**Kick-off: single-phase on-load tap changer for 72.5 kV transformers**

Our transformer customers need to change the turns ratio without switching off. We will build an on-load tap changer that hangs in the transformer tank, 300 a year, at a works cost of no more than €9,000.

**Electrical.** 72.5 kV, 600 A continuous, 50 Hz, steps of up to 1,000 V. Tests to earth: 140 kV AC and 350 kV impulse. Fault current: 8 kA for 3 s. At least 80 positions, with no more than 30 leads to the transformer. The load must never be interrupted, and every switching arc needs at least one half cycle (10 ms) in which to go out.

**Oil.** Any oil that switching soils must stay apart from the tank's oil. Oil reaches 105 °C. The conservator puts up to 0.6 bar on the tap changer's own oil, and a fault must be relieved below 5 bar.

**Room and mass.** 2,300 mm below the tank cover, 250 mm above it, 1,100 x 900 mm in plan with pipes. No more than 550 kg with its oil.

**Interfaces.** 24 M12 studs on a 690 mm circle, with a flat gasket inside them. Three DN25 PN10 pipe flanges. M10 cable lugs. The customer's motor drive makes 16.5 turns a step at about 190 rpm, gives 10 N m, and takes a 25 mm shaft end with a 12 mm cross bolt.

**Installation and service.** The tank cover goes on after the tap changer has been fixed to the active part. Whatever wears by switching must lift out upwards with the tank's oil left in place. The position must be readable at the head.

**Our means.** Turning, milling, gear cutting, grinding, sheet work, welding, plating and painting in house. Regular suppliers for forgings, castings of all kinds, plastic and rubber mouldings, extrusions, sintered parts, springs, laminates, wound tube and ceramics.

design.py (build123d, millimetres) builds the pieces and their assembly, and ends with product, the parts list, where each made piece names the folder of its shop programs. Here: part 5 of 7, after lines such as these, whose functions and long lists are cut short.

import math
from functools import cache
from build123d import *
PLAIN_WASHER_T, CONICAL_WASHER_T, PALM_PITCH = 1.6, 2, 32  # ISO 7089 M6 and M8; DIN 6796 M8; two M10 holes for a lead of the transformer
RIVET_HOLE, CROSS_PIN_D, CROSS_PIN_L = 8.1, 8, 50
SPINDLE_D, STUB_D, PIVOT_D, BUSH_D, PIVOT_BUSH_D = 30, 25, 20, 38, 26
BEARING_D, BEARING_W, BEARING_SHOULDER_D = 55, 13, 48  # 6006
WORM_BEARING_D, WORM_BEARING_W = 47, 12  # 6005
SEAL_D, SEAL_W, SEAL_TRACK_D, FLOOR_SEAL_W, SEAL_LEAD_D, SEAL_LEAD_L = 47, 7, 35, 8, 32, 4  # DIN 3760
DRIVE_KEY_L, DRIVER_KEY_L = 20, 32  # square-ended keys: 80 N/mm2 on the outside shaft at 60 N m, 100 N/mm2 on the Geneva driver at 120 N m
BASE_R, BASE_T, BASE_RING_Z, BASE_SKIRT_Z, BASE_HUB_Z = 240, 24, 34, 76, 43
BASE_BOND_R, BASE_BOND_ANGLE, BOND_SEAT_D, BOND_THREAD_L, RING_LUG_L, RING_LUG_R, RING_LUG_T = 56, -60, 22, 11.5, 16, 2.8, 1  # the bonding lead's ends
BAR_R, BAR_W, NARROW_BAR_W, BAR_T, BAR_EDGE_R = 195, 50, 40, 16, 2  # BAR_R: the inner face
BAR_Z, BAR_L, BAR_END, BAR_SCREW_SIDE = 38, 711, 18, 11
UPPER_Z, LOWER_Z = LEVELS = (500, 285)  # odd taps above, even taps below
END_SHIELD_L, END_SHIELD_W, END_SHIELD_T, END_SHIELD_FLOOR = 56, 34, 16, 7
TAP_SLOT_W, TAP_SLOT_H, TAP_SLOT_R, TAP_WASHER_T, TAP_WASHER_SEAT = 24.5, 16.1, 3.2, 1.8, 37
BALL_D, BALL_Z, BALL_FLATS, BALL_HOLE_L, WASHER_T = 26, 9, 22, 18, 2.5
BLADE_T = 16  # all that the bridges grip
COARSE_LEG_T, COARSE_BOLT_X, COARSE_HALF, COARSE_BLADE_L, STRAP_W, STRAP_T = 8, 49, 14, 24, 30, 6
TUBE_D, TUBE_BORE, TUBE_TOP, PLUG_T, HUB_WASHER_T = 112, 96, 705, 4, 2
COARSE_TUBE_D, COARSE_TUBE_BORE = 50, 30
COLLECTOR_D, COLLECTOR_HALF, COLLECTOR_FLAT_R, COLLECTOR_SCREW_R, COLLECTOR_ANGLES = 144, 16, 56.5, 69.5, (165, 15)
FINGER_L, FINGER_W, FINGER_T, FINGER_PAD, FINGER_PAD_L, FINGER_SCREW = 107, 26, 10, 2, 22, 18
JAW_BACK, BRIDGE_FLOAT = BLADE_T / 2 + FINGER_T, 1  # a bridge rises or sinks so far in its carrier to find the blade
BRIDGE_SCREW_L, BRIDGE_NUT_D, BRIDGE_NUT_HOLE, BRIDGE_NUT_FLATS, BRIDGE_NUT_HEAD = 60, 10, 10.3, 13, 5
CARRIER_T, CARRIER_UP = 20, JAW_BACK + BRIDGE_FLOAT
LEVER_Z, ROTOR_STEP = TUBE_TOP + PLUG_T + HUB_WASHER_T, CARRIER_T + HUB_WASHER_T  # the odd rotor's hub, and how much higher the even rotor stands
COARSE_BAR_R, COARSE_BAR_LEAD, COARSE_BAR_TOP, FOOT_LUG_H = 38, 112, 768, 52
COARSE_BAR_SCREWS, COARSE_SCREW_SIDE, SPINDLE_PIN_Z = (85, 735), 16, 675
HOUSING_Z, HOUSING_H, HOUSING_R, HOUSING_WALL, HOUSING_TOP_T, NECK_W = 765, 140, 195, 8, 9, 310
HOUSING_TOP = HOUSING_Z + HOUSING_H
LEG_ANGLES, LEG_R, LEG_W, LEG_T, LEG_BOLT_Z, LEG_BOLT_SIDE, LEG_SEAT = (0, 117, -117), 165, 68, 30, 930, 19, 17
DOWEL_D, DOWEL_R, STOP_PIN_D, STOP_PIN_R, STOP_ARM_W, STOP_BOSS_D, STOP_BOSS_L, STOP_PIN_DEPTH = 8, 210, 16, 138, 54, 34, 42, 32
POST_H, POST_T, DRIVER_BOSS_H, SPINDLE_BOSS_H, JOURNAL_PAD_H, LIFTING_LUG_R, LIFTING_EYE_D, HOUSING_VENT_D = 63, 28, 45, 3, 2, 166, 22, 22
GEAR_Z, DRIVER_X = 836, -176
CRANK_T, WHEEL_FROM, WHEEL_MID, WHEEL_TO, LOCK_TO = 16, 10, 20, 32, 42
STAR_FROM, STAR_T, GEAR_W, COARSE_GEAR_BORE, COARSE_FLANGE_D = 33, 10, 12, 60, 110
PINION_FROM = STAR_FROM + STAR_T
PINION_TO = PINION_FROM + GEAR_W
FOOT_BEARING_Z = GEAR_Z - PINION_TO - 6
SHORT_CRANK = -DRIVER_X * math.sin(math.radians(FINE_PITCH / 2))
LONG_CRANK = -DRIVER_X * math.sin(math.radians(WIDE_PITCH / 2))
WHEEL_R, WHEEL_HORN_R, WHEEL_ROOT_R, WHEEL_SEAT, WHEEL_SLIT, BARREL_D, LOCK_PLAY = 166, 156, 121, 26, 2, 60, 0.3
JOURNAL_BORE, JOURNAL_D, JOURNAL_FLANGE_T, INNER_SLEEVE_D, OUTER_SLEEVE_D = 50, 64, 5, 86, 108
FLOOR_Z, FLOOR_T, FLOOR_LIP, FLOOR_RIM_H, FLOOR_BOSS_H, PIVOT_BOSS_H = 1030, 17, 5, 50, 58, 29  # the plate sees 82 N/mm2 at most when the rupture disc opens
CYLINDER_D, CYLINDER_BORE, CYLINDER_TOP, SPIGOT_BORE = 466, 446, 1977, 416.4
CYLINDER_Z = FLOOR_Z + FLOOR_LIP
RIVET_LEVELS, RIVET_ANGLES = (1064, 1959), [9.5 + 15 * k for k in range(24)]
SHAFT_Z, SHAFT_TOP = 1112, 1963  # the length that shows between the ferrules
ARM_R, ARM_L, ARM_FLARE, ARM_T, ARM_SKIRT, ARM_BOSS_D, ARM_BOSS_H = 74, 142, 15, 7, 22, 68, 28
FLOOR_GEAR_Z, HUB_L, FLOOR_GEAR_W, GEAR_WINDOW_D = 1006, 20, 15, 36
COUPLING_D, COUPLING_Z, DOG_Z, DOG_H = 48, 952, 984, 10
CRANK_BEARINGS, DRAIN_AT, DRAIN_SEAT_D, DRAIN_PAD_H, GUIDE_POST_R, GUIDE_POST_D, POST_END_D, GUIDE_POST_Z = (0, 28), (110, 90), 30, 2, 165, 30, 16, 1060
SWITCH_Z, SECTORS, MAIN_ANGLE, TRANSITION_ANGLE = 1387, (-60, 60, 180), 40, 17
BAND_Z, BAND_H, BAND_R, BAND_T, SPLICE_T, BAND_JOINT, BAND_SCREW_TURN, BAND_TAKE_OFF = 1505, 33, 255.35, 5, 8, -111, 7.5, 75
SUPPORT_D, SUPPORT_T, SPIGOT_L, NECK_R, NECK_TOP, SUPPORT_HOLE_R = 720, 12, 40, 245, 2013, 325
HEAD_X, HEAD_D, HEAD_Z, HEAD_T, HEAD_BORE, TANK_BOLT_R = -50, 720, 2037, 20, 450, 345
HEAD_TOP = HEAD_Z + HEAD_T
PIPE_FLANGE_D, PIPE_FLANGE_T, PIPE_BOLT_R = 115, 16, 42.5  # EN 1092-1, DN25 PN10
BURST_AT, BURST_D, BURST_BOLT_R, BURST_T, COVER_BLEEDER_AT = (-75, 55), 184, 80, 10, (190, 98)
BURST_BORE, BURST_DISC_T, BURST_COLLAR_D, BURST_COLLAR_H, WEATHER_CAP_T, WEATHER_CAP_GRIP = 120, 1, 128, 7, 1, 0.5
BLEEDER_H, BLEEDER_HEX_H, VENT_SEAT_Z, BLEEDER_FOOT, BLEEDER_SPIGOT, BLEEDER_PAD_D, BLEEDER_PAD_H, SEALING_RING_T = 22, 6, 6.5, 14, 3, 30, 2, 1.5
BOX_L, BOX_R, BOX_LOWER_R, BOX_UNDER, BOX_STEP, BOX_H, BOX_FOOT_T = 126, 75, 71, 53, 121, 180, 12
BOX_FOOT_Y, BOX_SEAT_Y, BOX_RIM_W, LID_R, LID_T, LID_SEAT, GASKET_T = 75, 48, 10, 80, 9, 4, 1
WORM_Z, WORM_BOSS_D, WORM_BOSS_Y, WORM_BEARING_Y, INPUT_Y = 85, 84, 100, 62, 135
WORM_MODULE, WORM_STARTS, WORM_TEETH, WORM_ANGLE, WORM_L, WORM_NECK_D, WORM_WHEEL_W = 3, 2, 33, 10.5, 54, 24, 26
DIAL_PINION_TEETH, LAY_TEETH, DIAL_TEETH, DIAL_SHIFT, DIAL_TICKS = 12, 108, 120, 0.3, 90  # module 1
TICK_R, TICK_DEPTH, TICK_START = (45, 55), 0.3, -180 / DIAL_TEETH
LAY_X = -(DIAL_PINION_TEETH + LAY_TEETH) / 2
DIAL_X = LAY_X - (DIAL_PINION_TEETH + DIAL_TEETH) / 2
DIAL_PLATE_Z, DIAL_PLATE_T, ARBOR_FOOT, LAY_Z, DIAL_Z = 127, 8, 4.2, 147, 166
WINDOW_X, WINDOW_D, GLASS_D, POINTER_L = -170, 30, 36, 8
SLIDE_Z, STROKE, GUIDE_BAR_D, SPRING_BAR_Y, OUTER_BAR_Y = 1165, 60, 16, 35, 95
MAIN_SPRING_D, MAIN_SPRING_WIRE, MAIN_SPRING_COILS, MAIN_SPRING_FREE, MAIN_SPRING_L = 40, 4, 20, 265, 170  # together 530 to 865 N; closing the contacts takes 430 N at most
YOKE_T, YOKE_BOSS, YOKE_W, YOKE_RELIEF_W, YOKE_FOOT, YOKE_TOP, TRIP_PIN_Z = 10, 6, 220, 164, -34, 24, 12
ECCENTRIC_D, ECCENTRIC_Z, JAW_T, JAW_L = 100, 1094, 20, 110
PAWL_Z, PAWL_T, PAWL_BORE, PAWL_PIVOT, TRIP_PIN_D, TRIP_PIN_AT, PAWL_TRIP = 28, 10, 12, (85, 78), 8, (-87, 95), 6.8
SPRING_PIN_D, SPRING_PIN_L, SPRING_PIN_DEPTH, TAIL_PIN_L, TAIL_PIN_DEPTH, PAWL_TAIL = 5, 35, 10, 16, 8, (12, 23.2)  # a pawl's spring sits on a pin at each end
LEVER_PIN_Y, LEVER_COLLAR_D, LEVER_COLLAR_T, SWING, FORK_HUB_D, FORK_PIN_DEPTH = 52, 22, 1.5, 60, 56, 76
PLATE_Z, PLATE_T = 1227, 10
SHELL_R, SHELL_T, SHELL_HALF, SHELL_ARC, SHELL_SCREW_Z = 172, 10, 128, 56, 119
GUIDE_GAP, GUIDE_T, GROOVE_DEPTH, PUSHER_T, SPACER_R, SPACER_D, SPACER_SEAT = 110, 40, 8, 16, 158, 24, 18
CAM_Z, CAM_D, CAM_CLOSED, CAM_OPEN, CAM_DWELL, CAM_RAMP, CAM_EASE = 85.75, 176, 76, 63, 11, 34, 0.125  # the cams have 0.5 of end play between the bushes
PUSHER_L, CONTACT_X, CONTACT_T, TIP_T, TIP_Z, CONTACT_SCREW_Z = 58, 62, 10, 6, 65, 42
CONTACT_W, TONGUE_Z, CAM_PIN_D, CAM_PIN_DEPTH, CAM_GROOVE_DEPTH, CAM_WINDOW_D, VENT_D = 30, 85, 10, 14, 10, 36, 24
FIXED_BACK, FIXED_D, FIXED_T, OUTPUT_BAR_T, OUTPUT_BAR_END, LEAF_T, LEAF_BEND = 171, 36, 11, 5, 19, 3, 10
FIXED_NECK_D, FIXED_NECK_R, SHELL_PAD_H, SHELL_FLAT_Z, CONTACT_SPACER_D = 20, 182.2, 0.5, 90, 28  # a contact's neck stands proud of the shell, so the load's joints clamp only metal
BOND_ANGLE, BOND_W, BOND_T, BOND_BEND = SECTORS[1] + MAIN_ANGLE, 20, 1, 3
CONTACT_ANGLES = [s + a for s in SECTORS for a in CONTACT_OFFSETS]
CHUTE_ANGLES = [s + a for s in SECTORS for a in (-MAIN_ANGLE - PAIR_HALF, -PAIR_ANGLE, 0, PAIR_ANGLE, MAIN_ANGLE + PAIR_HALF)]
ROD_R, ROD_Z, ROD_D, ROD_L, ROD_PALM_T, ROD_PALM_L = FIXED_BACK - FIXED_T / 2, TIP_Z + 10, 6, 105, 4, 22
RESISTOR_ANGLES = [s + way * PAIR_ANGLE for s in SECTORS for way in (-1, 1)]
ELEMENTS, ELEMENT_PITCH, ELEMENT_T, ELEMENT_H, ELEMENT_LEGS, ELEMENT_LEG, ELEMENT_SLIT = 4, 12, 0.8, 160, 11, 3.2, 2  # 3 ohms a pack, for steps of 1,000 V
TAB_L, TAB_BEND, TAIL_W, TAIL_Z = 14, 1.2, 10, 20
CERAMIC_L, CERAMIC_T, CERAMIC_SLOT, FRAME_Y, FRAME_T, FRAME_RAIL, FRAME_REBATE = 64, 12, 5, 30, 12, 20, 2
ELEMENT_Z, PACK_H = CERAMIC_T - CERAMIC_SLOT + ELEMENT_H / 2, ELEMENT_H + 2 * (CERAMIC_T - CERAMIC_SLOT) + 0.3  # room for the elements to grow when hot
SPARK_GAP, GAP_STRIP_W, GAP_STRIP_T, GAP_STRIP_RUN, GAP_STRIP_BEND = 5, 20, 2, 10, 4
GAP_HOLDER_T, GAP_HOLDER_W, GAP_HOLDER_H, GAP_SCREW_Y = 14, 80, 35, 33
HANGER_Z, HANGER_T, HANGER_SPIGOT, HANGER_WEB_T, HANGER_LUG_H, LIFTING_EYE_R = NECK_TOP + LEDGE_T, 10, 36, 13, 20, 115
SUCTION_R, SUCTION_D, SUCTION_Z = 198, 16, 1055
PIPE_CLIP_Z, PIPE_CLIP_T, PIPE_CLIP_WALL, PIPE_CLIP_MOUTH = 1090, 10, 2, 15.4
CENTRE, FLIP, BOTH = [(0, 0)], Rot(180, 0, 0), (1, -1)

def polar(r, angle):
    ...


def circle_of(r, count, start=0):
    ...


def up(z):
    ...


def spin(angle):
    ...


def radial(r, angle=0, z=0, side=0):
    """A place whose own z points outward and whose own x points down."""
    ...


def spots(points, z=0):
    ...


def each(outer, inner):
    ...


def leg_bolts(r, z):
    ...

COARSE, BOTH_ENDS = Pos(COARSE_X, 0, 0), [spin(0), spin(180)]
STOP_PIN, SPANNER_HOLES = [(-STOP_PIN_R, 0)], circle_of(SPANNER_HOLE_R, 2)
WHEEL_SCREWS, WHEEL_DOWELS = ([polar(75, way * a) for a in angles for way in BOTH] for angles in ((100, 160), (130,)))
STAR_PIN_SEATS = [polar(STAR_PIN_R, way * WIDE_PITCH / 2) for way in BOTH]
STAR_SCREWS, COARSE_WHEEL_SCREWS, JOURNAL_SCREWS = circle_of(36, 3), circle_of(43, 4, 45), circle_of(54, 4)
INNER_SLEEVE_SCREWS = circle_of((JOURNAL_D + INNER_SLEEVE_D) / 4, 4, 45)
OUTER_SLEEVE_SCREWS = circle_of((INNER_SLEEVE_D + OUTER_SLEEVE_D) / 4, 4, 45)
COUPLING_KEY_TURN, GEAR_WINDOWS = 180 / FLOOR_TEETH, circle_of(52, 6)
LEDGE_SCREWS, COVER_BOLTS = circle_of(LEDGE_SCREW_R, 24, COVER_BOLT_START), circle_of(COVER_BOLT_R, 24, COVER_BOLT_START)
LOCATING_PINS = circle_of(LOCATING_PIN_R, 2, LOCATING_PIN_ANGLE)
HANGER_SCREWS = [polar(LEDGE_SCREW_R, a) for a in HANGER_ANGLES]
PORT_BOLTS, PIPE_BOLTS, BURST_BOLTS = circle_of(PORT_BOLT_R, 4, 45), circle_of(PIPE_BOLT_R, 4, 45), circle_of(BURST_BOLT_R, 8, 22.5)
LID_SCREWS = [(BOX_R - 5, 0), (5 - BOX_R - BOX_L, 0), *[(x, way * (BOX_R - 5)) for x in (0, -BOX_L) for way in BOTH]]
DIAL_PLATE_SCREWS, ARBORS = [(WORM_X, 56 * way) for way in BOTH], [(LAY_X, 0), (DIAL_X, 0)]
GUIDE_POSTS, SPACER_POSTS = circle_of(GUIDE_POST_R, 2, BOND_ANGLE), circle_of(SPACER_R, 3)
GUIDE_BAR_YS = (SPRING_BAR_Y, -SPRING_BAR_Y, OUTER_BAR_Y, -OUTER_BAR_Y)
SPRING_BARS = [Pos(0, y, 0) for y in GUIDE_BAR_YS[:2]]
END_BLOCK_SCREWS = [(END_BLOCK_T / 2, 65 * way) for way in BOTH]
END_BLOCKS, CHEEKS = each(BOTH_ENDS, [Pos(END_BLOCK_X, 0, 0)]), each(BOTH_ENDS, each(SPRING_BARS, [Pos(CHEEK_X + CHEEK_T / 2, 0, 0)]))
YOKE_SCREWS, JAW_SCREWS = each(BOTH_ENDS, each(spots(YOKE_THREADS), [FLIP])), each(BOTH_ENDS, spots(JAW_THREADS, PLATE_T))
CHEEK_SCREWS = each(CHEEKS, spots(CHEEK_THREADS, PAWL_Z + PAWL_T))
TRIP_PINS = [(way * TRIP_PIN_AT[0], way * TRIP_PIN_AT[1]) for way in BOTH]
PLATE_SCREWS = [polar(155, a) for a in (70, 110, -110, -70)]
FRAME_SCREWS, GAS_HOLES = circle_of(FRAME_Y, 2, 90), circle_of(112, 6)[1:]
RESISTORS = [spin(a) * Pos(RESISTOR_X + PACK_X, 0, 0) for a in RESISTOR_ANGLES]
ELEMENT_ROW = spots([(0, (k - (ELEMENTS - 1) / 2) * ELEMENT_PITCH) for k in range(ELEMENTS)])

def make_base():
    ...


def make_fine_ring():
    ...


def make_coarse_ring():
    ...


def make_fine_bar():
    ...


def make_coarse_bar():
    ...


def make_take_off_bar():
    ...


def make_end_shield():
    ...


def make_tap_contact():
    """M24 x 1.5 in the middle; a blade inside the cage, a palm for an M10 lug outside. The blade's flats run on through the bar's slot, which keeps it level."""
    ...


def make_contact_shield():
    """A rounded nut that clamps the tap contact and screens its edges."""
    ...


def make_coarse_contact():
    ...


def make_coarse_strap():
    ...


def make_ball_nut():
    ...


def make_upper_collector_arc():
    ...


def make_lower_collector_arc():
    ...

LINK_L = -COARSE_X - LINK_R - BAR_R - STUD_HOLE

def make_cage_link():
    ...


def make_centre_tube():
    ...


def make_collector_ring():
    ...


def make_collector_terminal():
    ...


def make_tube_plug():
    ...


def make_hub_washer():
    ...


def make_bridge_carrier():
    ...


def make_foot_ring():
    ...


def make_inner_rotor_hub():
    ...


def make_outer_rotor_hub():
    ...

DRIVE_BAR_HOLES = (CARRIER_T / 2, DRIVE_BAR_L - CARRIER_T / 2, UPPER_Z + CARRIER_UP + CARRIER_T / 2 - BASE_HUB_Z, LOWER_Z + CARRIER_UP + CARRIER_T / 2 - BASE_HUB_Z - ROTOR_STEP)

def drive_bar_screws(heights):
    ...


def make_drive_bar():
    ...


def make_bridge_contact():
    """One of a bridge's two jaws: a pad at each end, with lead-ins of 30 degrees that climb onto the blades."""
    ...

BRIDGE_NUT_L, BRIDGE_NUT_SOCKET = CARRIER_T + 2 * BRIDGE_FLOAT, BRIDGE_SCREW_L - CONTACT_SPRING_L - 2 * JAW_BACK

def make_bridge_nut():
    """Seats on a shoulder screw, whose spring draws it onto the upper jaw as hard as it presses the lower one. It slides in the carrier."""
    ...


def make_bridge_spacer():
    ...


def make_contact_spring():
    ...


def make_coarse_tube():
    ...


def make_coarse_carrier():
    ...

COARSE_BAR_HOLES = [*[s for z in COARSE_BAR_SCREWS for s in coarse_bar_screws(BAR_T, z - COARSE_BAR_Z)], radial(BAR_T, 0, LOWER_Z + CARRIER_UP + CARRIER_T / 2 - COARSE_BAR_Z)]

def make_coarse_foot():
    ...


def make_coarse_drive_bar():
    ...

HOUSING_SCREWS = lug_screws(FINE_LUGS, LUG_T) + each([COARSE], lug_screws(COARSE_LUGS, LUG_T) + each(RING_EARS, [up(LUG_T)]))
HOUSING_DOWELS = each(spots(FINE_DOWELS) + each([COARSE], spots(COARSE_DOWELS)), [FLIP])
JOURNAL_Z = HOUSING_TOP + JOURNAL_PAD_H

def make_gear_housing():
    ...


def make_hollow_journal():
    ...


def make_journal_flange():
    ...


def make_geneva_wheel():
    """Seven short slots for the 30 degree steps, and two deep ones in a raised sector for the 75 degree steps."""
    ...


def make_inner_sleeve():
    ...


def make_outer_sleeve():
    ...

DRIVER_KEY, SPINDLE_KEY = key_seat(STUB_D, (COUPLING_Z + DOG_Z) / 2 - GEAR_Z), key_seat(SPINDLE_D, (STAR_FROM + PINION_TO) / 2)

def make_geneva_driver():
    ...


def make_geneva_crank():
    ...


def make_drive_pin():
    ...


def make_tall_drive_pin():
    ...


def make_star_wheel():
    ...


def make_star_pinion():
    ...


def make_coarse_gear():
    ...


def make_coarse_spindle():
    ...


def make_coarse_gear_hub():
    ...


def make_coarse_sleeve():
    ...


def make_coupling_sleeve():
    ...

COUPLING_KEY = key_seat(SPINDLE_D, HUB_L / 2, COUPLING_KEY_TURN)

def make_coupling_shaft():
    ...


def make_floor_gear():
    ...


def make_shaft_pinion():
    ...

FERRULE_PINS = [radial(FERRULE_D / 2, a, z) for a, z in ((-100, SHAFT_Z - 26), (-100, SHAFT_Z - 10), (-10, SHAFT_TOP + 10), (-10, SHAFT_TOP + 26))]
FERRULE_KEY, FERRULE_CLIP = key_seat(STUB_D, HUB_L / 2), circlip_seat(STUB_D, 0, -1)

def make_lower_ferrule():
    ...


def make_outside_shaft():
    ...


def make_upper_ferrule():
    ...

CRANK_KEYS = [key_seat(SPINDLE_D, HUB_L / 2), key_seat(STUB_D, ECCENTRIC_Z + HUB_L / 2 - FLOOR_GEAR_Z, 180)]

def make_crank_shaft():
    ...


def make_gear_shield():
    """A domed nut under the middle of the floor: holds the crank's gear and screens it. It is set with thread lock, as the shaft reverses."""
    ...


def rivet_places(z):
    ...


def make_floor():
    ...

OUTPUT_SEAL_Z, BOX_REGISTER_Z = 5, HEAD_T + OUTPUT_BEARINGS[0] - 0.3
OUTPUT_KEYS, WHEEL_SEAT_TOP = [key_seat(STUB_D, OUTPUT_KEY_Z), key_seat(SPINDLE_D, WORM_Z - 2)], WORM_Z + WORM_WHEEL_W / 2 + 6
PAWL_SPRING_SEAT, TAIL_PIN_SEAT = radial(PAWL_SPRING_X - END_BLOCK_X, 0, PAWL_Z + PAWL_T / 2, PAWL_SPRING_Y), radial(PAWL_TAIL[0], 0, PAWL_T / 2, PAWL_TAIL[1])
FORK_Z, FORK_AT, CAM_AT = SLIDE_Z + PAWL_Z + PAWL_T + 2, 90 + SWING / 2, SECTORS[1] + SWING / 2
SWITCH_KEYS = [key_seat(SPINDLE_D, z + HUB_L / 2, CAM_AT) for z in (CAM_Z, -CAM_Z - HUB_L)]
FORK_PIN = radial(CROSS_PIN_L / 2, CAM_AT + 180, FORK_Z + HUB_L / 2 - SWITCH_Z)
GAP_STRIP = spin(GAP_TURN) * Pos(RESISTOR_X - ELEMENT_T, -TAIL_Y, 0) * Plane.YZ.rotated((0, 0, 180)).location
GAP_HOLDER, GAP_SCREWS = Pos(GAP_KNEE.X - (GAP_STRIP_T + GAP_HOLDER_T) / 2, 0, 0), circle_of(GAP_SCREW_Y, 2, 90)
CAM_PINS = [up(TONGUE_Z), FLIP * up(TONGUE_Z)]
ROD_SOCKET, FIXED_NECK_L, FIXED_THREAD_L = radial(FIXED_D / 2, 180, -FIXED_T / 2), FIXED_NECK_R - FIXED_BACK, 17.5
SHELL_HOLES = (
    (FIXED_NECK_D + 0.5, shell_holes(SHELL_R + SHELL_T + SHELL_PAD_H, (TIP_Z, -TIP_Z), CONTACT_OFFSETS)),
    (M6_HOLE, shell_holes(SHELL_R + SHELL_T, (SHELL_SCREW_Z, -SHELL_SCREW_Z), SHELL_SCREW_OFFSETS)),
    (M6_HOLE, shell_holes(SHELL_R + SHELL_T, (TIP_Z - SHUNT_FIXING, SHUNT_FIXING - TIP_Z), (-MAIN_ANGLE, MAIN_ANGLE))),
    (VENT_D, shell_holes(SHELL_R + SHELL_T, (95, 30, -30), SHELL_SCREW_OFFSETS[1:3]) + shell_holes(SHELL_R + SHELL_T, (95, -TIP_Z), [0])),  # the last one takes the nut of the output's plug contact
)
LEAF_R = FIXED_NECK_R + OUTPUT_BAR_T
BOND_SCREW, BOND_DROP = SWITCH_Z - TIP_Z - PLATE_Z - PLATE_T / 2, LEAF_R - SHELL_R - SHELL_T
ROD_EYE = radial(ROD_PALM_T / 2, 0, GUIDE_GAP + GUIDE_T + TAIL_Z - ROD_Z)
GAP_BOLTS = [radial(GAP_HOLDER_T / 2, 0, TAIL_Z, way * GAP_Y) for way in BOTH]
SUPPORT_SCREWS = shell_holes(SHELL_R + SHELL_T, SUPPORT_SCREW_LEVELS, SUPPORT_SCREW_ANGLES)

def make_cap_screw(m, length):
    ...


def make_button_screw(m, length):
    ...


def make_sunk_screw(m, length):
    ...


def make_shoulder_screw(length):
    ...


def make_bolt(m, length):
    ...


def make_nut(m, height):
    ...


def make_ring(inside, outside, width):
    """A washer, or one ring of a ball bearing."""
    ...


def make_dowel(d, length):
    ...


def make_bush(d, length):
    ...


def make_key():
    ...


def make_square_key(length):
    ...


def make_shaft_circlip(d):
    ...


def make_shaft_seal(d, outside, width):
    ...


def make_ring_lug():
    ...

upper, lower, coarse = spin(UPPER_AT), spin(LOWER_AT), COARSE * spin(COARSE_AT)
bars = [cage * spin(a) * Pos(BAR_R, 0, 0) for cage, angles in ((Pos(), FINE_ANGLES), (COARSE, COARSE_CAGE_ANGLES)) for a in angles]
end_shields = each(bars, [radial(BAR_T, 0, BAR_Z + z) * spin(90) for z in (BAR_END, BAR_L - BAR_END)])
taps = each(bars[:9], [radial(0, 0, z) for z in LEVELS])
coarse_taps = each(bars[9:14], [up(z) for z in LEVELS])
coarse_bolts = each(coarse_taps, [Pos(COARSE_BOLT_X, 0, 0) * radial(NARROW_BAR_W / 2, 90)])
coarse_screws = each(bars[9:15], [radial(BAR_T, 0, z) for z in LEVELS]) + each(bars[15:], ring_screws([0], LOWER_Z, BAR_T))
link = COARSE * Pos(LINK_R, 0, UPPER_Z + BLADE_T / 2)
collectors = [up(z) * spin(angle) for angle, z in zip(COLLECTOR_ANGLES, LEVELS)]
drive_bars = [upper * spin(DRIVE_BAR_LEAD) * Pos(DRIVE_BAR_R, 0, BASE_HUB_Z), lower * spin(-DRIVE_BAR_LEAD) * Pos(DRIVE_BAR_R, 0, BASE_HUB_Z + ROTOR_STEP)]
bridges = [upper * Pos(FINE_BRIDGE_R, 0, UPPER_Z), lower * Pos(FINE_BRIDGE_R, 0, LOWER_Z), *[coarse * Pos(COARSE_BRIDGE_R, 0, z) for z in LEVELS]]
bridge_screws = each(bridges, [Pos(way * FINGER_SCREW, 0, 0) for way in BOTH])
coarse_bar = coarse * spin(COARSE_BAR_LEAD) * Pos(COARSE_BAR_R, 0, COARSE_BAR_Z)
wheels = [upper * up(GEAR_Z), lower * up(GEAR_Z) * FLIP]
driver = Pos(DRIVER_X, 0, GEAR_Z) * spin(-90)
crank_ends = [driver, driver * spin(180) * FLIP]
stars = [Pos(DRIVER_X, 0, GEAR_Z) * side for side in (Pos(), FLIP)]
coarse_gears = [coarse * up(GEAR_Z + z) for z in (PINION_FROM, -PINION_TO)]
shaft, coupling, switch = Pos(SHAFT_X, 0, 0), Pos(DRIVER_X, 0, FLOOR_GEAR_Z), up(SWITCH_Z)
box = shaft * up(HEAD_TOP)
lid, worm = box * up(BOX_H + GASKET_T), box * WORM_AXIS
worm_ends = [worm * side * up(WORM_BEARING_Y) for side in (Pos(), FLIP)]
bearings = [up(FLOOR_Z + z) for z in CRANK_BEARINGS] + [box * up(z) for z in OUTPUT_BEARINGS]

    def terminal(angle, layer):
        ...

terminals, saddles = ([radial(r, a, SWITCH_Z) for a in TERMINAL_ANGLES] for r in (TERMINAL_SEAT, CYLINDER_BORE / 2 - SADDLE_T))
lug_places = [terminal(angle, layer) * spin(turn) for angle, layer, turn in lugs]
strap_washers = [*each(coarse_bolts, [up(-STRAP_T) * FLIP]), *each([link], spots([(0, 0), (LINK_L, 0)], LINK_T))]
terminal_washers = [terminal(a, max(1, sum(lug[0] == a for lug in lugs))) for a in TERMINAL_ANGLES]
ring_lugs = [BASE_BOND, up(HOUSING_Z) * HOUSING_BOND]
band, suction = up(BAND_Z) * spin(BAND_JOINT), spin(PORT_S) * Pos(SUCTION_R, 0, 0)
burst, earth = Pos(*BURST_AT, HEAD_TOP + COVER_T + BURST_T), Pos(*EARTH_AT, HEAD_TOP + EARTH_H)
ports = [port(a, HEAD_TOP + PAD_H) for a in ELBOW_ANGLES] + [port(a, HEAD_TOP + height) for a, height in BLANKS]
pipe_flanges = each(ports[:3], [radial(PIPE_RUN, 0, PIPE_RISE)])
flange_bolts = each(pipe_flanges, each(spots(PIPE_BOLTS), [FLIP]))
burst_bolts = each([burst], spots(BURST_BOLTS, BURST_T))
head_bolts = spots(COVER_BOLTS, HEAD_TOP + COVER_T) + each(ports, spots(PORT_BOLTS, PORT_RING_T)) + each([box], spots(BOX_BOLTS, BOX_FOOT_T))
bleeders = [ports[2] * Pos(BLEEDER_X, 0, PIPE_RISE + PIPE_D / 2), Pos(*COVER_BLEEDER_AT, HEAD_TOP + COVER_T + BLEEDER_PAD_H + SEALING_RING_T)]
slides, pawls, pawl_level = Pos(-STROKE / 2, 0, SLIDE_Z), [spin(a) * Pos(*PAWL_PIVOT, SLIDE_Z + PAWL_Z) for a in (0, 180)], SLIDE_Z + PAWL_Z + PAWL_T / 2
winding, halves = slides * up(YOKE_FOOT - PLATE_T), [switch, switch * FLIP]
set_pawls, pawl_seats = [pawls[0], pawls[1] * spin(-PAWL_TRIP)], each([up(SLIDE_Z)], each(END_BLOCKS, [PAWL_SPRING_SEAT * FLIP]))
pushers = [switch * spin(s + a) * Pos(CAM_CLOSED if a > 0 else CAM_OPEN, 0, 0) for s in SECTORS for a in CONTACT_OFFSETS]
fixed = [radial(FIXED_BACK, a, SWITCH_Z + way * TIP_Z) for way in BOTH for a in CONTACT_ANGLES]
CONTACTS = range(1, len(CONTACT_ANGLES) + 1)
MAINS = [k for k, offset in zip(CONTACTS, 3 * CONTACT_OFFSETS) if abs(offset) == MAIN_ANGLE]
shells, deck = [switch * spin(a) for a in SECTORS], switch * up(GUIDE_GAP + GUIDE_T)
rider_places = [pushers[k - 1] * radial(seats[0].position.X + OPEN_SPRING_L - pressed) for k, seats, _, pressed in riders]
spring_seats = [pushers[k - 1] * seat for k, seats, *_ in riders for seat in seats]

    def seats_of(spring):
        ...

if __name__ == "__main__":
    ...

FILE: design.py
    leaves = [radial(LEAF_R, s + way * MAIN_ANGLE, SWITCH_Z + TIP_Z) for s in SECTORS for way in BOTH] + [radial(LEAF_R, s, SWITCH_Z - TIP_Z) * spin(180) for s in SECTORS]
    contact_spacers = [fixed[k - 1] * up(FIXED_NECK_L if k in MAINS else SHELL_R + SHELL_T + SHELL_PAD_H - FIXED_BACK) for k in CONTACTS]
    # on the upper contacts, the lower contacts and the output's plug contacts
    joint_bolts = [spacer * up(OUTPUT_BAR_T + LEAF_T * (k in MAINS)) for k, spacer in zip(CONTACTS, contact_spacers)]
    joint_bolts += [radial(LEAF_R + BOND_T * (a == BOND_ANGLE), a, SWITCH_Z - TIP_Z) for a in CONTACT_ANGLES] + each(leaves[6:], [up(LEAF_T)])
    rods = [Pos(*polar(ROD_R, a), SWITCH_Z + ROD_Z) * spin(RESISTOR_ANGLES[k // 2]) for k, a in enumerate(CONTACT_ANGLES)]
    resistors, gap_holder, bond = each([deck], RESISTORS), deck * GAP_HOLDER, radial(LEAF_R, BOND_ANGLE, SWITCH_Z - TIP_Z)
    tails = [rod * ROD_EYE * up(-ROD_PALM_T) * spin(90 * way) for rod, way in zip(rods, 6 * BOTH)]
    clamp_screws = each(resistors, spots(FRAME_SCREWS, PACK_H))

    at = {
        # selector cages
        "Base": [Pos()],
        "Fine ring": [up(HOUSING_Z)],
        "Coarse ring": [COARSE * up(HOUSING_Z)],
        "Fine bar": each(bars[:9], [up(BAR_Z)]),
        "Coarse bar": each(bars[9:15], [up(BAR_Z)]),
        "Take-off bar": each(bars[15:], [up(BAR_Z)]),
        "End shield": end_shields,
        "Bar screw": each(end_shields, [Pos(way * BAR_SCREW_SIDE, 0, END_SHIELD_FLOOR) for way in BOTH]),
        "Tap contact": taps,
        "Tap washer": each(taps, [up(TAP_WASHER_T) * FLIP]),
        "Contact shield": each(taps, [up(BAR_T)]) + each(taps, [FLIP]),
        "Coarse contact": coarse_taps,
        "Coarse strap": each(coarse_bolts[::2], [up(-STRAP_T)]),
        "Coarse contact screw": each(coarse_screws, [up(PLAIN_WASHER_T)]),
        "Coarse contact washer": coarse_screws,
        "Conical washer": [*strap_washers, *terminal_washers],
        "Strap bolt": each(strap_washers[:-2], [up(WASHER_T)]),
        "Ball nut": each(coarse_bolts, [up(COARSE_LEG_T)]) + each(terminal_washers, [up(WASHER_T)]) + each([gap_holder], each(GAP_BOLTS, [FLIP * up(GAP_HOLDER_T)])),
        "Upper collector arc": [COARSE * up(UPPER_Z)],
        "Lower collector arc": [COARSE * up(LOWER_Z)],
        "Cage link": [link],
        "Link bolt": [strap_washers[-1] * up(WASHER_T)],
        "Link screw": [strap_washers[-2] * up(WASHER_T)],
        "Link nut": [link * Pos(LINK_L, 0, -BLADE_T) * FLIP],
        # rotors
        "Centre tube": [up(BASE_HUB_Z)],
        "Collector ring": collectors,
        "Collector terminal": each(collectors, [radial(0)]),
        "Collector screw": each(collectors, [radial(COLLECTOR_SCREW_R)]),
        "Tube plug": [up(TUBE_TOP)],
        "Hub washer": [up(LEVER_Z - HUB_WASHER_T), up(LEVER_Z + CARRIER_T)],
        "Bridge carrier": [upper * up(UPPER_Z + CARRIER_UP), lower * up(LOWER_Z + CARRIER_UP + CARRIER_T) * FLIP],
        "Foot ring": [upper * up(BASE_HUB_Z), lower * up(BASE_HUB_Z + ROTOR_STEP + CARRIER_T) * FLIP],
        "Inner rotor hub": [upper * up(LEVER_Z)],
        "Outer rotor hub": [lower * up(LEVER_Z + ROTOR_STEP)],
        "Hub screw": each(each([upper], spots(INNER_SLEEVE_SCREWS, LEVER_Z + 6)) + each([lower], spots(OUTER_SLEEVE_SCREWS, LEVER_Z + ROTOR_STEP + 6)), [FLIP]),
        "Drive bar": drive_bars,
        "Drive bar screw": [bar * screw for bar, z in zip(drive_bars, DRIVE_BAR_HOLES[2:]) for screw in drive_bar_screws([*DRIVE_BAR_HOLES[:2], z])],
        "Bridge contact": each(bridges, [up(BLADE_T / 2), FLIP * up(BLADE_T / 2)]),
        "Bridge spacer": each(bridge_screws, [up(-BLADE_T / 2 - FINGER_PAD)]),
        "Contact spring": each(bridge_screws, [FLIP * up(JAW_BACK)]),
        "Bridge screw": each(bridge_screws, [up(JAW_BACK + BRIDGE_NUT_SOCKET) * FLIP]),
        "Bridge nut": each(bridge_screws, [up(JAW_BACK)]),
        "Coarse tube": [coarse * up(BASE_HUB_Z)],
        "Coarse carrier": [coarse * up(UPPER_Z + CARRIER_UP + CARRIER_T) * FLIP, coarse * up(LOWER_Z + CARRIER_UP)],
        "Carrier screw": [coarse * radial(COARSE_BAR_R, -COARSE_BAR_LEAD, UPPER_Z + CARRIER_UP + CARRIER_T / 2)],
        "Coarse foot": [coarse * spin(COARSE_BAR_LEAD) * up(BASE_HUB_Z)],
        "Coarse drive bar": [coarse_bar],
        "Coarse bar screw": each([coarse_bar], each(COARSE_BAR_HOLES, [up(PLAIN_WASHER_T)])),
        "Coarse bar washer": each([coarse_bar], COARSE_BAR_HOLES),
        # gear housing and Geneva gearing
        "Gear housing": [up(HOUSING_Z)],
        "Housing screw": each([up(HOUSING_Z)], HOUSING_SCREWS),
        "Housing dowel": each([up(HOUSING_Z + 10)], HOUSING_DOWELS),
        "Upper stop pin": each([COARSE], spots(STOP_PIN, HOUSING_TOP - 26)),
        "Lower stop pin": each([COARSE], spots(STOP_PIN, HOUSING_Z - STOP_PIN_DEPTH)),
        "Hollow journal": [up(JOURNAL_Z)],
        "Journal flange": [up(JOURNAL_Z)],
        "Journal screw": spots(JOURNAL_SCREWS, JOURNAL_Z + JOURNAL_FLANGE_T),
        "Ring lug": ring_lugs,
        "Ring lug screw": each(ring_lugs, [up(RING_LUG_T)]),
        "Geneva wheel": wheels,
        "Geneva wheel screw": each(wheels, each(spots(WHEEL_SCREWS, WHEEL_SEAT), [FLIP])),
        "Wheel dowel": each(wheels, spots(WHEEL_DOWELS, LOCK_TO - 20.5)),
        "Inner sleeve": [upper * up(GEAR_Z)],
        "Outer sleeve": [lower * up(GEAR_Z)],
        "Geneva driver": [driver],
        "Geneva crank": [driver],
        "Crank pin": [driver * radial(-40, 90)],
        "Tall drive pin": each(crank_ends, [Pos(SHORT_CRANK, 0, CRANK_T / 2)]),
        "Drive pin": [*each(crank_ends, [Pos(LONG_CRANK, 0, CRANK_T / 2)]), *[w * Pos(*seat, WHEEL_TO) for w, seat in zip(wheels, STAR_PIN_SEATS)]],
        "Star wheel": each(stars, [up(STAR_FROM)]),
        "Star pinion": each(stars, [up(PINION_FROM)]),
        "Star screw": each(stars, spots(STAR_SCREWS, PINION_TO)),
        "Thrust washer": [stars[1] * up(PINION_TO)],
        "Coarse gear": coarse_gears,
        "Coarse gear screw": each(coarse_gears, spots(COARSE_WHEEL_SCREWS, GEAR_W)),
        "Coarse spindle": [coarse * up(GEAR_Z)],
        "Coarse gear hub": [coarse * up(GEAR_Z)],
        "Coarse sleeve": [coarse * up(GEAR_Z)],
        "Cross pin": each([coarse * radial(COARSE_TUBE_D / 2, 0, SPINDLE_PIN_Z), *each([shaft], FERRULE_PINS), switch * FORK_PIN], [up(-CROSS_PIN_L)]),
        "Short bush": [COARSE * up(HOUSING_TOP + SPINDLE_BOSS_H)],
        "Long bush": [Pos(DRIVER_X, 0, HOUSING_TOP - HOUSING_TOP_T) * FLIP, shaft * up(FLOOR_Z + ARM_BOSS_H), *each(halves, [up(GUIDE_GAP) * FLIP])],
        "Small bush": [Pos(DRIVER_X, 0, FOOT_BEARING_Z), Pos(DRIVER_X, 0, FLOOR_Z) * FLIP],
        # drive from the outside shaft
        "Coupling sleeve": [driver * up(COUPLING_Z - GEAR_Z)],
        "Coupling shaft": [coupling],
        "Floor gear": [coupling * spin(COUPLING_KEY_TURN), up(FLOOR_GEAR_Z)],
        "Shaft pinion": [shaft * up(FLOOR_GEAR_Z)],
        "Lower ferrule": [shaft * up(FLOOR_GEAR_Z)],
        "Outside shaft": [shaft * up(SHAFT_Z)],
        "Upper ferrule": [shaft * up(SHAFT_TOP)],
        "Crank shaft": [up(FLOOR_GEAR_Z)],
        "Gear shield": [up(FLOOR_GEAR_Z)],
        "Driver key": [driver * DRIVER_KEY],
        "Drive key": [coupling * COUPLING_KEY, shaft * up(FLOOR_GEAR_Z) * FERRULE_KEY, *each([box], OUTPUT_KEYS)],
        "Parallel key": [*each([up(FLOOR_GEAR_Z)], CRANK_KEYS), *each([switch], SWITCH_KEYS), coarse * up(GEAR_Z) * SPINDLE_KEY],
        "Support washer": [up(FLOOR_GEAR_Z + HUB_L)],
        "Circlip 30": [bearings[0] * FLIP, box * up(WORM_Z + WORM_WHEEL_W / 2)],
        "Circlip 25": [up(ECCENTRIC_Z + HUB_L), shaft * up(FLOOR_GEAR_Z) * FLIP],
        "Bearing inner ring": bearings,
        "Bearing outer ring": bearings,
        "Floor seal": each([up(FLOOR_Z + FLOOR_BOSS_H - FLOOR_SEAL_W)], [FLIP, Pos()]),  # back to back: one lip faces the tank's oil, one the compartment's
        # oil compartment
        "Floor": [up(FLOOR_Z)],
        "Leg bolt": leg_bolts(LEG_R + LEG_SEAT, LEG_BOLT_Z),
        "Drain screw": [Pos(*DRAIN_AT, FLOOR_Z - DRAIN_PAD_H - SEALING_RING_T) * FLIP],
        "Drain washer": [Pos(*DRAIN_AT, FLOOR_Z - DRAIN_PAD_H) * FLIP],
        "Oil cylinder": [up(CYLINDER_Z)],
        "Support flange": [up(CYLINDER_TOP)],
        "Rivet": [place for z in RIVET_LEVELS for place in rivet_places(z)],
        "Wall terminal": terminals,
        "Terminal O-ring": each(terminals, [up(-1)]),
        "Saddle washer": saddles,
        "Terminal nut": each(saddles, [FLIP]),
        "Output band": [band],
        "Band splice": [band],
        "Band screw": each([band], [radial(BAND_R + BAND_T, way * BAND_SCREW_TURN, BAND_H / 2) for way in BOTH]),
        "Band strap": [terminal(a, 0) for a in SECTORS],
        "Lead lug": lug_places[:2],
        "Jumper lug": lug_places[2:],
        "Guide post": spots(GUIDE_POSTS, GUIDE_POST_Z),
        "Suction pipe": [suction * up(SUCTION_Z)],
        "Suction head": [suction * up(HEAD_Z)],
        "Pipe clip": [suction * up(PIPE_CLIP_Z)],
        # head
        "Head flange": [up(HEAD_Z)],
        "Head O-ring": [up(NECK_TOP - 2), up(HEAD_TOP - 2)],
        "Locating pin": spots(LOCATING_PINS, CYLINDER_TOP),
        "Ledge screw": spots(LEDGE_SCREWS, HANGER_Z),
        "Head cover": [up(HEAD_TOP)],
        "Rupture disc": [burst],
        "Burst cap": [burst * up(BURST_DISC_T)],
        "Weather cap": [burst * up(BURST_T + BURST_COLLAR_H)],
        "Burst cap O-ring": [burst * up(-1.6)],
        "Pipe elbow": ports[:2],
        "Suction elbow": ports[2:3],
        "Pipe flange": pipe_flanges,
        "Pipe collar": ports[:3],
        "Pressure ring": ports[:3],
        "Port blank": ports[3:],
        "Port O-ring": each(ports, [up(-1.2)]),
        "Head bolt": each(head_bolts, [up(2)]),
        "Burst cap bolt": each(burst_bolts, [up(2)]),
        "Head washer": head_bolts + burst_bolts,
        "Flange bolt": each(flange_bolts, [up(2.5)]),
        "Flange washer": [*flange_bolts, earth],
        "Flange nut": each(pipe_flanges, spots(PIPE_BOLTS, PIPE_FLANGE_T)),
        "Earth bolt": [earth * up(2.5)],
        "Bleeder": bleeders[1:],
        "Pipe bleeder": bleeders[:1],
        "Bleeder washer": [bleeders[1] * FLIP],
        "Cap washer": each(bleeders, [up(BLEEDER_HEX_H)]),
        "Vent screw": each(bleeders, [up(VENT_SEAT_Z + 16)]),
        "Bleeder cap": each(bleeders, [up(BLEEDER_HEX_H + SEALING_RING_T)]),
        # upper gearbox
        "Gearbox case": [box],
        "Lid gasket": [box * up(BOX_H)],
        "Gearbox lid": [lid],
        "Lid screw": each([lid], spots(LID_SCREWS, LID_SEAT)) + each([box], spots(DIAL_PLATE_SCREWS, DIAL_PLATE_Z + DIAL_PLATE_T)),
        "Window": [lid * Pos(WINDOW_X, 0, LID_SEAT)],
        "Worm shaft": [worm],
        "Worm bearing inner ring": worm_ends,
        "Worm bearing outer ring": worm_ends,
        "Bore circlip": each(worm_ends, [up(WORM_BEARING_W)]),
        "Input seal": [worm * up(WORM_BOSS_Y - 2) * FLIP],
        "End cap": [worm * FLIP * up(WORM_BOSS_Y - SEAL_W)],
        "Worm wheel": [box * up(WORM_Z - WORM_WHEEL_W / 2)],
        "Output shaft": [box],
        "Wheel spacer": [bearings[3] * up(BEARING_W)],
        "Output seal": [shaft * up(HEAD_Z + OUTPUT_SEAL_Z + SEAL_W) * FLIP],  # its lip faces the tank's oil
        "Gearbox O-ring": [box * up(-1.2)],
        "Indicator plate": [box * up(DIAL_PLATE_Z)],
        "Indicator arbor": each([box], spots(ARBORS, DIAL_PLATE_Z + ARBOR_FOOT)),
        "Indicator pinion": [box * up(LAY_Z - 2), box * Pos(LAY_X, 0, DIAL_Z - 2)],
        "Indicator gear": [box * Pos(LAY_X, 0, LAY_Z) * spin(180 / LAY_TEETH)],
        "Position disc": [box * Pos(DIAL_X, 0, DIAL_Z) * spin(-TICK_START)],
        # spring accumulator
        "Eccentric": [up(ECCENTRIC_Z) * spin(180)],
        "Winding slide": [winding],
        "Winding yoke": each([slides], BOTH_ENDS),
        "Eccentric jaw": each([winding], BOTH_ENDS),
        "Jaw screw": each([winding], JAW_SCREWS),
        "Trip pin": each([slides], spots(TRIP_PINS, TRIP_PIN_Z)),
        "Release slide": [slides],
        "Lever pin": [slides * Pos(0, LEVER_PIN_Y, PAWL_Z + PAWL_T)],
        "Slide cheek": each([slides], CHEEKS),
        "Slide screw": each([winding], YOKE_SCREWS) + each([slides], CHEEK_SCREWS),
        "Spring guide": each(SPRING_BARS, [radial(0, 0, SLIDE_Z)]),
        "Main spring": [slides * radial(-MAIN_SPRING_L / 2, 0, 0, y) for y in GUIDE_BAR_YS[:2]],
        "Spring bar": [radial(0, 0, SLIDE_Z, y) for y in GUIDE_BAR_YS[:2]],
        "Guide bar": [radial(0, 0, SLIDE_Z, y) for y in GUIDE_BAR_YS[2:]],
        "End block": each([up(SLIDE_Z)], END_BLOCKS),
        "Dashpot": each([up(SLIDE_Z)], each(END_BLOCKS, each(SPRING_BARS, [radial(0)]))),
        "End block screw": each(END_BLOCKS, spots(END_BLOCK_SCREWS, PLATE_Z + PLATE_T)),
        "Pawl": set_pawls,
        "Tail pin": each(set_pawls, [TAIL_PIN_SEAT * up(-TAIL_PIN_DEPTH)]),
        "Seat pin": each(pawl_seats, [up(-SPRING_PIN_DEPTH)]),
        "Pawl post": pawls,
        "Circlip 12": each(pawls, [FLIP]),
        "Pawl spring": pawl_seats[:1],
        "Tripped pawl spring": pawl_seats[1:],
        "Accumulator plate": [up(PLATE_Z)],
        "Pilot pin": spots(GUIDE_POSTS, PLATE_Z),
        "Plate screw": each(spots(PLATE_SCREWS, PLATE_Z), [FLIP]),
        "Switch fork": [up(FORK_Z) * spin(CAM_AT)],
        # diverter switch
        "Switch shaft": [switch],
        "Switch cam": [switch * spin(CAM_AT) * side * up(CAM_Z) for side in (Pos(), FLIP)],
        "Upper guide plate": [halves[0] * up(GUIDE_GAP)],
        "Lower guide plate": [halves[1] * up(GUIDE_GAP)],
        "Spacer post": spots(SPACER_POSTS, SWITCH_Z),
        "Spacer screw": each(halves, spots(SPACER_POSTS, GUIDE_GAP + SPACER_SEAT)),
        "Contact pusher": pushers,
        "Cam pin": each(pushers, each(CAM_PINS, [up(-CAM_PIN_DEPTH)])),
        "Moving contact": rider_places[:12],
        "Contact screw": spring_seats,
        "Thread insert": spring_seats,
        "Open contact spring": seats_of("Open contact spring"),
        "Wiped contact spring": seats_of("Wiped contact spring"),
        "Shunt contact spring": seats_of("Shunt contact spring"),
        "Continuous bridge": rider_places[12:],
        "Fixed contact": fixed,
        "Continuous contact": [fixed[k - 1] for k in MAINS] + [fixed[k + 11] * spin(180) for k in MAINS],
        "Arcing tip": each(rider_places[:12], spots(circle_of(TIP_Z, 2, 180), CONTACT_T)) + each(fixed, [FLIP * up(FIXED_T)]),
        "Arc chute": [switch * spin(a - 90) * radial(0) for a in CHUTE_ANGLES],
        "Contact shell": shells,
        "Shell screw": each(shells, SHELL_HOLES[1][1]),
        "Shunt screw": each(shells, SHELL_HOLES[2][1]),
        "Output bar": [radial(LEAF_R, s - MAIN_ANGLE, SWITCH_Z - TIP_Z) * FLIP * spin(-90) for s in SECTORS],
        "Contact spacer": contact_spacers,
        "Joint bolt": joint_bolts,
        "Plug contact": leaves,
        "Plug nut": [radial(FIXED_NECK_R, s, SWITCH_Z - TIP_Z) * FLIP for s in SECTORS],
        "Bonding leaf": [bond],
        "Bonding screw": [bond * Pos(BOND_SCREW, 0, BOND_T - BOND_DROP)],
        "Resistor rod": rods,
        "Tail screw": each(rods, [ROD_EYE]),
        "Tail nut": [tail * FLIP * up(ELEMENT_T + GAP_STRIP_T * (k in MAINS[1:3])) for k, tail in zip(CONTACTS, tails)],
        "Resistor frame": each(resistors, spots(FRAME_SCREWS, PACK_H / 2)),
        "Frame screw": each(resistors, spots(FRAME_SCREWS, CERAMIC_T - FRAME_REBATE + FRAME_RAIL)),
        "Resistor element": each(resistors, [place * up(ELEMENT_Z) * Rot(0, 180 * k, 0) for k, place in enumerate(ELEMENT_ROW)]),
        "Resistor tail": tails,
        "Ceramic clamp": each(resistors, [Pos(), up(PACK_H) * FLIP]),
        "Clamp screw": each(clamp_screws, [up(PLAIN_WASHER_T)]),
        "Clamp washer": clamp_screws,
        "Spark gap holder": [gap_holder],

        "Holder screw": each([gap_holder], spots(GAP_SCREWS, GAP_HOLDER_H)),
        "Spark gap strip": [deck * up(TAIL_Z) * side * GAP_STRIP for side in (Pos(), FLIP)],
        "Electrode bolt": each([gap_holder], each(GAP_BOLTS, [up(GAP_STRIP_T)])),
        "Support cylinder": [up(SWITCH_Z + SHELL_HALF)],
        "Support screw": SUPPORT_SCREWS,
        "Support plate": [up(HANGER_Z)],
        "Insert washer": spots(HANGER_SCREWS, HANGER_Z + HANGER_T),
        "Insert screw": spots(HANGER_SCREWS, HANGER_Z + HANGER_T + PLAIN_WASHER_T),
    }

    assembly = Compound(children=[
        *[place * make_base() for place in at["Base"]],  # Base
        *[place * make_fine_ring() for place in at["Fine ring"]],  # Fine ring
        *[place * make_coarse_ring() for place in at["Coarse ring"]],  # Coarse ring
        *[place * make_fine_bar() for place in at["Fine bar"]],  # Fine bar
        *[place * make_coarse_bar() for place in at["Coarse bar"]],  # Coarse bar
        *[place * make_take_off_bar() for place in at["Take-off bar"]],  # Take-off bar
        *[place * make_end_shield() for place in at["End shield"]],  # End shield
        *[place * make_cap_screw(8, 35) for place in at["Bar screw"]],  # Bar screw
        *[place * make_tap_contact() for place in at["Tap contact"]],  # Tap contact
        *[place * make_ring(25.6, 36, TAP_WASHER_T) for place in at["Tap washer"]],  # Tap washer
        *[place * make_contact_shield() for place in at["Contact shield"]],  # Contact shield
        *[place * make_coarse_contact() for place in at["Coarse contact"]],  # Coarse contact
        *[place * make_coarse_strap() for place in at["Coarse strap"]],  # Coarse strap
        *[place * make_button_screw(8, 30) for place in at["Coarse contact screw"]],  # Coarse contact screw
        *[place * make_ring(8.4, 16, PLAIN_WASHER_T) for place in at["Coarse contact washer"]],  # Coarse contact washer
        *[place * make_ring(10.5, 23, WASHER_T) for place in at["Conical washer"]],  # Conical washer
        *[place * make_bolt(10, 30) for place in at["Strap bolt"]],  # Strap bolt
        *[place * make_ball_nut() for place in at["Ball nut"]],  # Ball nut
        *[place * make_upper_collector_arc() for place in at["Upper collector arc"]],  # Upper collector arc
        *[place * make_lower_collector_arc() for place in at["Lower collector arc"]],  # Lower collector arc
        *[place * make_cage_link() for place in at["Cage link"]],  # Cage link
        *[place * make_bolt(10, 35) for place in at["Link bolt"]],  # Link bolt
        *[place * make_bolt(10, 25) for place in at["Link screw"]],  # Link screw
        *[place * make_nut(10, 8.4) for place in at["Link nut"]],  # Link nut
        *[place * make_centre_tube() for place in at["Centre tube"]],  # Centre tube
        *[place * make_collector_ring() for place in at["Collector ring"]],  # Collector ring
        *[place * make_collector_terminal() for place in at["Collector terminal"]],  # Collector terminal
        *[place * make_button_screw(8, 25) for place in at["Collector screw"]],  # Collector screw
        *[place * make_tube_plug() for place in at["Tube plug"]],  # Tube plug
        *[place * make_hub_washer() for place in at["Hub washer"]],  # Hub washer
        *[place * make_bridge_carrier() for place in at["Bridge carrier"]],  # Bridge carrier
        *[place * make_foot_ring() for place in at["Foot ring"]],  # Foot ring
        *[place * make_inner_rotor_hub() for place in at["Inner rotor hub"]],  # Inner rotor hub
        *[place * make_outer_rotor_hub() for place in at["Outer rotor hub"]],  # Outer rotor hub
        *[place * make_cap_screw(5, 25) for place in at["Hub screw"]],  # Hub screw
        *[place * make_drive_bar() for place in at["Drive bar"]],  # Drive bar
        *[place * make_button_screw(6, 30) for place in at["Drive bar screw"]],  # Drive bar screw
        *[place * make_bridge_contact() for place in at["Bridge contact"]],  # Bridge contact
        *[place * make_bridge_spacer() for place in at["Bridge spacer"]],  # Bridge spacer
        *[place * make_contact_spring() for place in at["Contact spring"]],  # Contact spring
        *[place * make_shoulder_screw(BRIDGE_SCREW_L) for place in at["Bridge screw"]],  # Bridge screw
        *[place * make_bridge_nut() for place in at["Bridge nut"]],  # Bridge nut
        *[place * make_coarse_tube() for place in at["Coarse tube"]],  # Coarse tube
        *[place * make_coarse_carrier() for place in at["Coarse carrier"]],  # Coarse carrier
        *[place * make_button_screw(8, 20) for place in at["Carrier screw"]],  # Carrier screw
        *[place * make_coarse_foot() for place in at["Coarse foot"]],  # Coarse foot
        *[place * make_coarse_drive_bar() for place in at["Coarse drive bar"]],  # Coarse drive bar
        *[place * make_button_screw(8, 30) for place in at["Coarse bar screw"]],  # Coarse bar screw
        *[place * make_ring(8.4, 16, PLAIN_WASHER_T) for place in at["Coarse bar washer"]],  # Coarse bar washer
        *[place * make_gear_housing() for place in at["Gear housing"]],  # Gear housing
        *[place * make_cap_screw(8, 25) for place in at["Housing screw"]],  # Housing screw
        *[place * make_dowel(DOWEL_D, 24) for place in at["Housing dowel"]],  # Housing dowel
        *[place * make_dowel(STOP_PIN_D, 26) for place in at["Upper stop pin"]],  # Upper stop pin
        *[place * make_dowel(STOP_PIN_D, 60) for place in at["Lower stop pin"]],  # Lower stop pin
        *[place * make_hollow_journal() for place in at["Hollow journal"]],  # Hollow journal
        *[place * make_journal_flange() for place in at["Journal flange"]],  # Journal flange
        *[place * make_sunk_screw(6, 20) for place in at["Journal screw"]],  # Journal screw
        *[place * make_ring_lug() for place in at["Ring lug"]],  # Ring lug
        *[place * make_cap_screw(6, 10) for place in at["Ring lug screw"]],  # Ring lug screw
        *[place * make_geneva_wheel() for place in at["Geneva wheel"]],  # Geneva wheel
        *[place * make_cap_screw(6, 16) for place in at["Geneva wheel screw"]],  # Geneva wheel screw
        *[place * make_dowel(DOWEL_D, 20) for place in at["Wheel dowel"]],  # Wheel dowel
        *[place * make_inner_sleeve() for place in at["Inner sleeve"]],  # Inner sleeve
        *[place * make_outer_sleeve() for place in at["Outer sleeve"]],  # Outer sleeve
        *[place * make_geneva_driver() for place in at["Geneva driver"]],  # Geneva driver
        *[place * make_geneva_crank() for place in at["Geneva crank"]],  # Geneva crank
        *[place * make_dowel(CROSS_PIN_D, 80) for place in at["Crank pin"]],  # Crank pin
        *[place * make_tall_drive_pin() for place in at["Tall drive pin"]],  # Tall drive pin
        *[place * make_drive_pin() for place in at["Drive pin"]],  # Drive pin
        *[place * make_star_wheel() for place in at["Star wheel"]],  # Star wheel
        *[place * make_star_pinion() for place in at["Star pinion"]],  # Star pinion
        *[place * make_sunk_screw(6, 20) for place in at["Star screw"]],  # Star screw
        *[place * make_ring(21, 37, 3) for place in at["Thrust washer"]],  # Thrust washer
        *[place * make_coarse_gear() for place in at["Coarse gear"]],  # Coarse gear
        *[place * make_sunk_screw(8, 20) for place in at["Coarse gear screw"]],  # Coarse gear screw
        *[place * make_coarse_spindle() for place in at["Coarse spindle"]],  # Coarse spindle
        *[place * make_coarse_gear_hub() for place in at["Coarse gear hub"]],  # Coarse gear hub
        *[place * make_coarse_sleeve() for place in at["Coarse sleeve"]],  # Coarse sleeve
        *[place * make_dowel(CROSS_PIN_D, CROSS_PIN_L) for place in at["Cross pin"]],  # Cross pin
        *[place * make_bush(SPINDLE_D, 20) for place in at["Short bush"]],  # Short bush
        *[place * make_bush(SPINDLE_D, 30) for place in at["Long bush"]],  # Long bush
        *[place * make_bush(PIVOT_D, 20) for place in at["Small bush"]],  # Small bush
        *[place * make_coupling_sleeve() for place in at["Coupling sleeve"]],  # Coupling sleeve
        *[place * make_coupling_shaft() for place in at["Coupling shaft"]],  # Coupling shaft
        *[place * make_floor_gear() for place in at["Floor gear"]],  # Floor gear
        *[place * make_shaft_pinion() for place in at["Shaft pinion"]],  # Shaft pinion
        *[place * make_lower_ferrule() for place in at["Lower ferrule"]],  # Lower ferrule
        *[place * make_outside_shaft() for place in at["Outside shaft"]],  # Outside shaft
        *[place * make_upper_ferrule() for place in at["Upper ferrule"]],  # Upper ferrule
        *[place * make_crank_shaft() for place in at["Crank shaft"]],  # Crank shaft
        *[place * make_gear_shield() for place in at["Gear shield"]],  # Gear shield
        *[place * make_square_key(DRIVER_KEY_L) for place in at["Driver key"]],  # Driver key
        *[place * make_square_key(DRIVE_KEY_L) for place in at["Drive key"]],  # Drive key
        *[place * make_key() for place in at["Parallel key"]],  # Parallel key
        *[place * make_ring(30.1, 42, 2.5) for place in at["Support washer"]],  # Support washer
        *[place * make_shaft_circlip(SPINDLE_D) for place in at["Circlip 30"]],  # Circlip 30
        *[place * make_shaft_circlip(STUB_D) for place in at["Circlip 25"]],  # Circlip 25
        *[place * make_ring(SPINDLE_D, 38, BEARING_W) for place in at["Bearing inner ring"]],  # Bearing inner ring
        *[place * make_ring(38.5, BEARING_D, BEARING_W) for place in at["Bearing outer ring"]],  # Bearing outer ring
        *[place * make_shaft_seal(SEAL_TRACK_D, BEARING_D, FLOOR_SEAL_W) for place in at["Floor seal"]],  # Floor seal
        *[place * make_floor() for place in at["Floor"]],  # Floor
        *[place * make_cap_screw(12, 40) for place in at["Leg bolt"]],  # Leg bolt
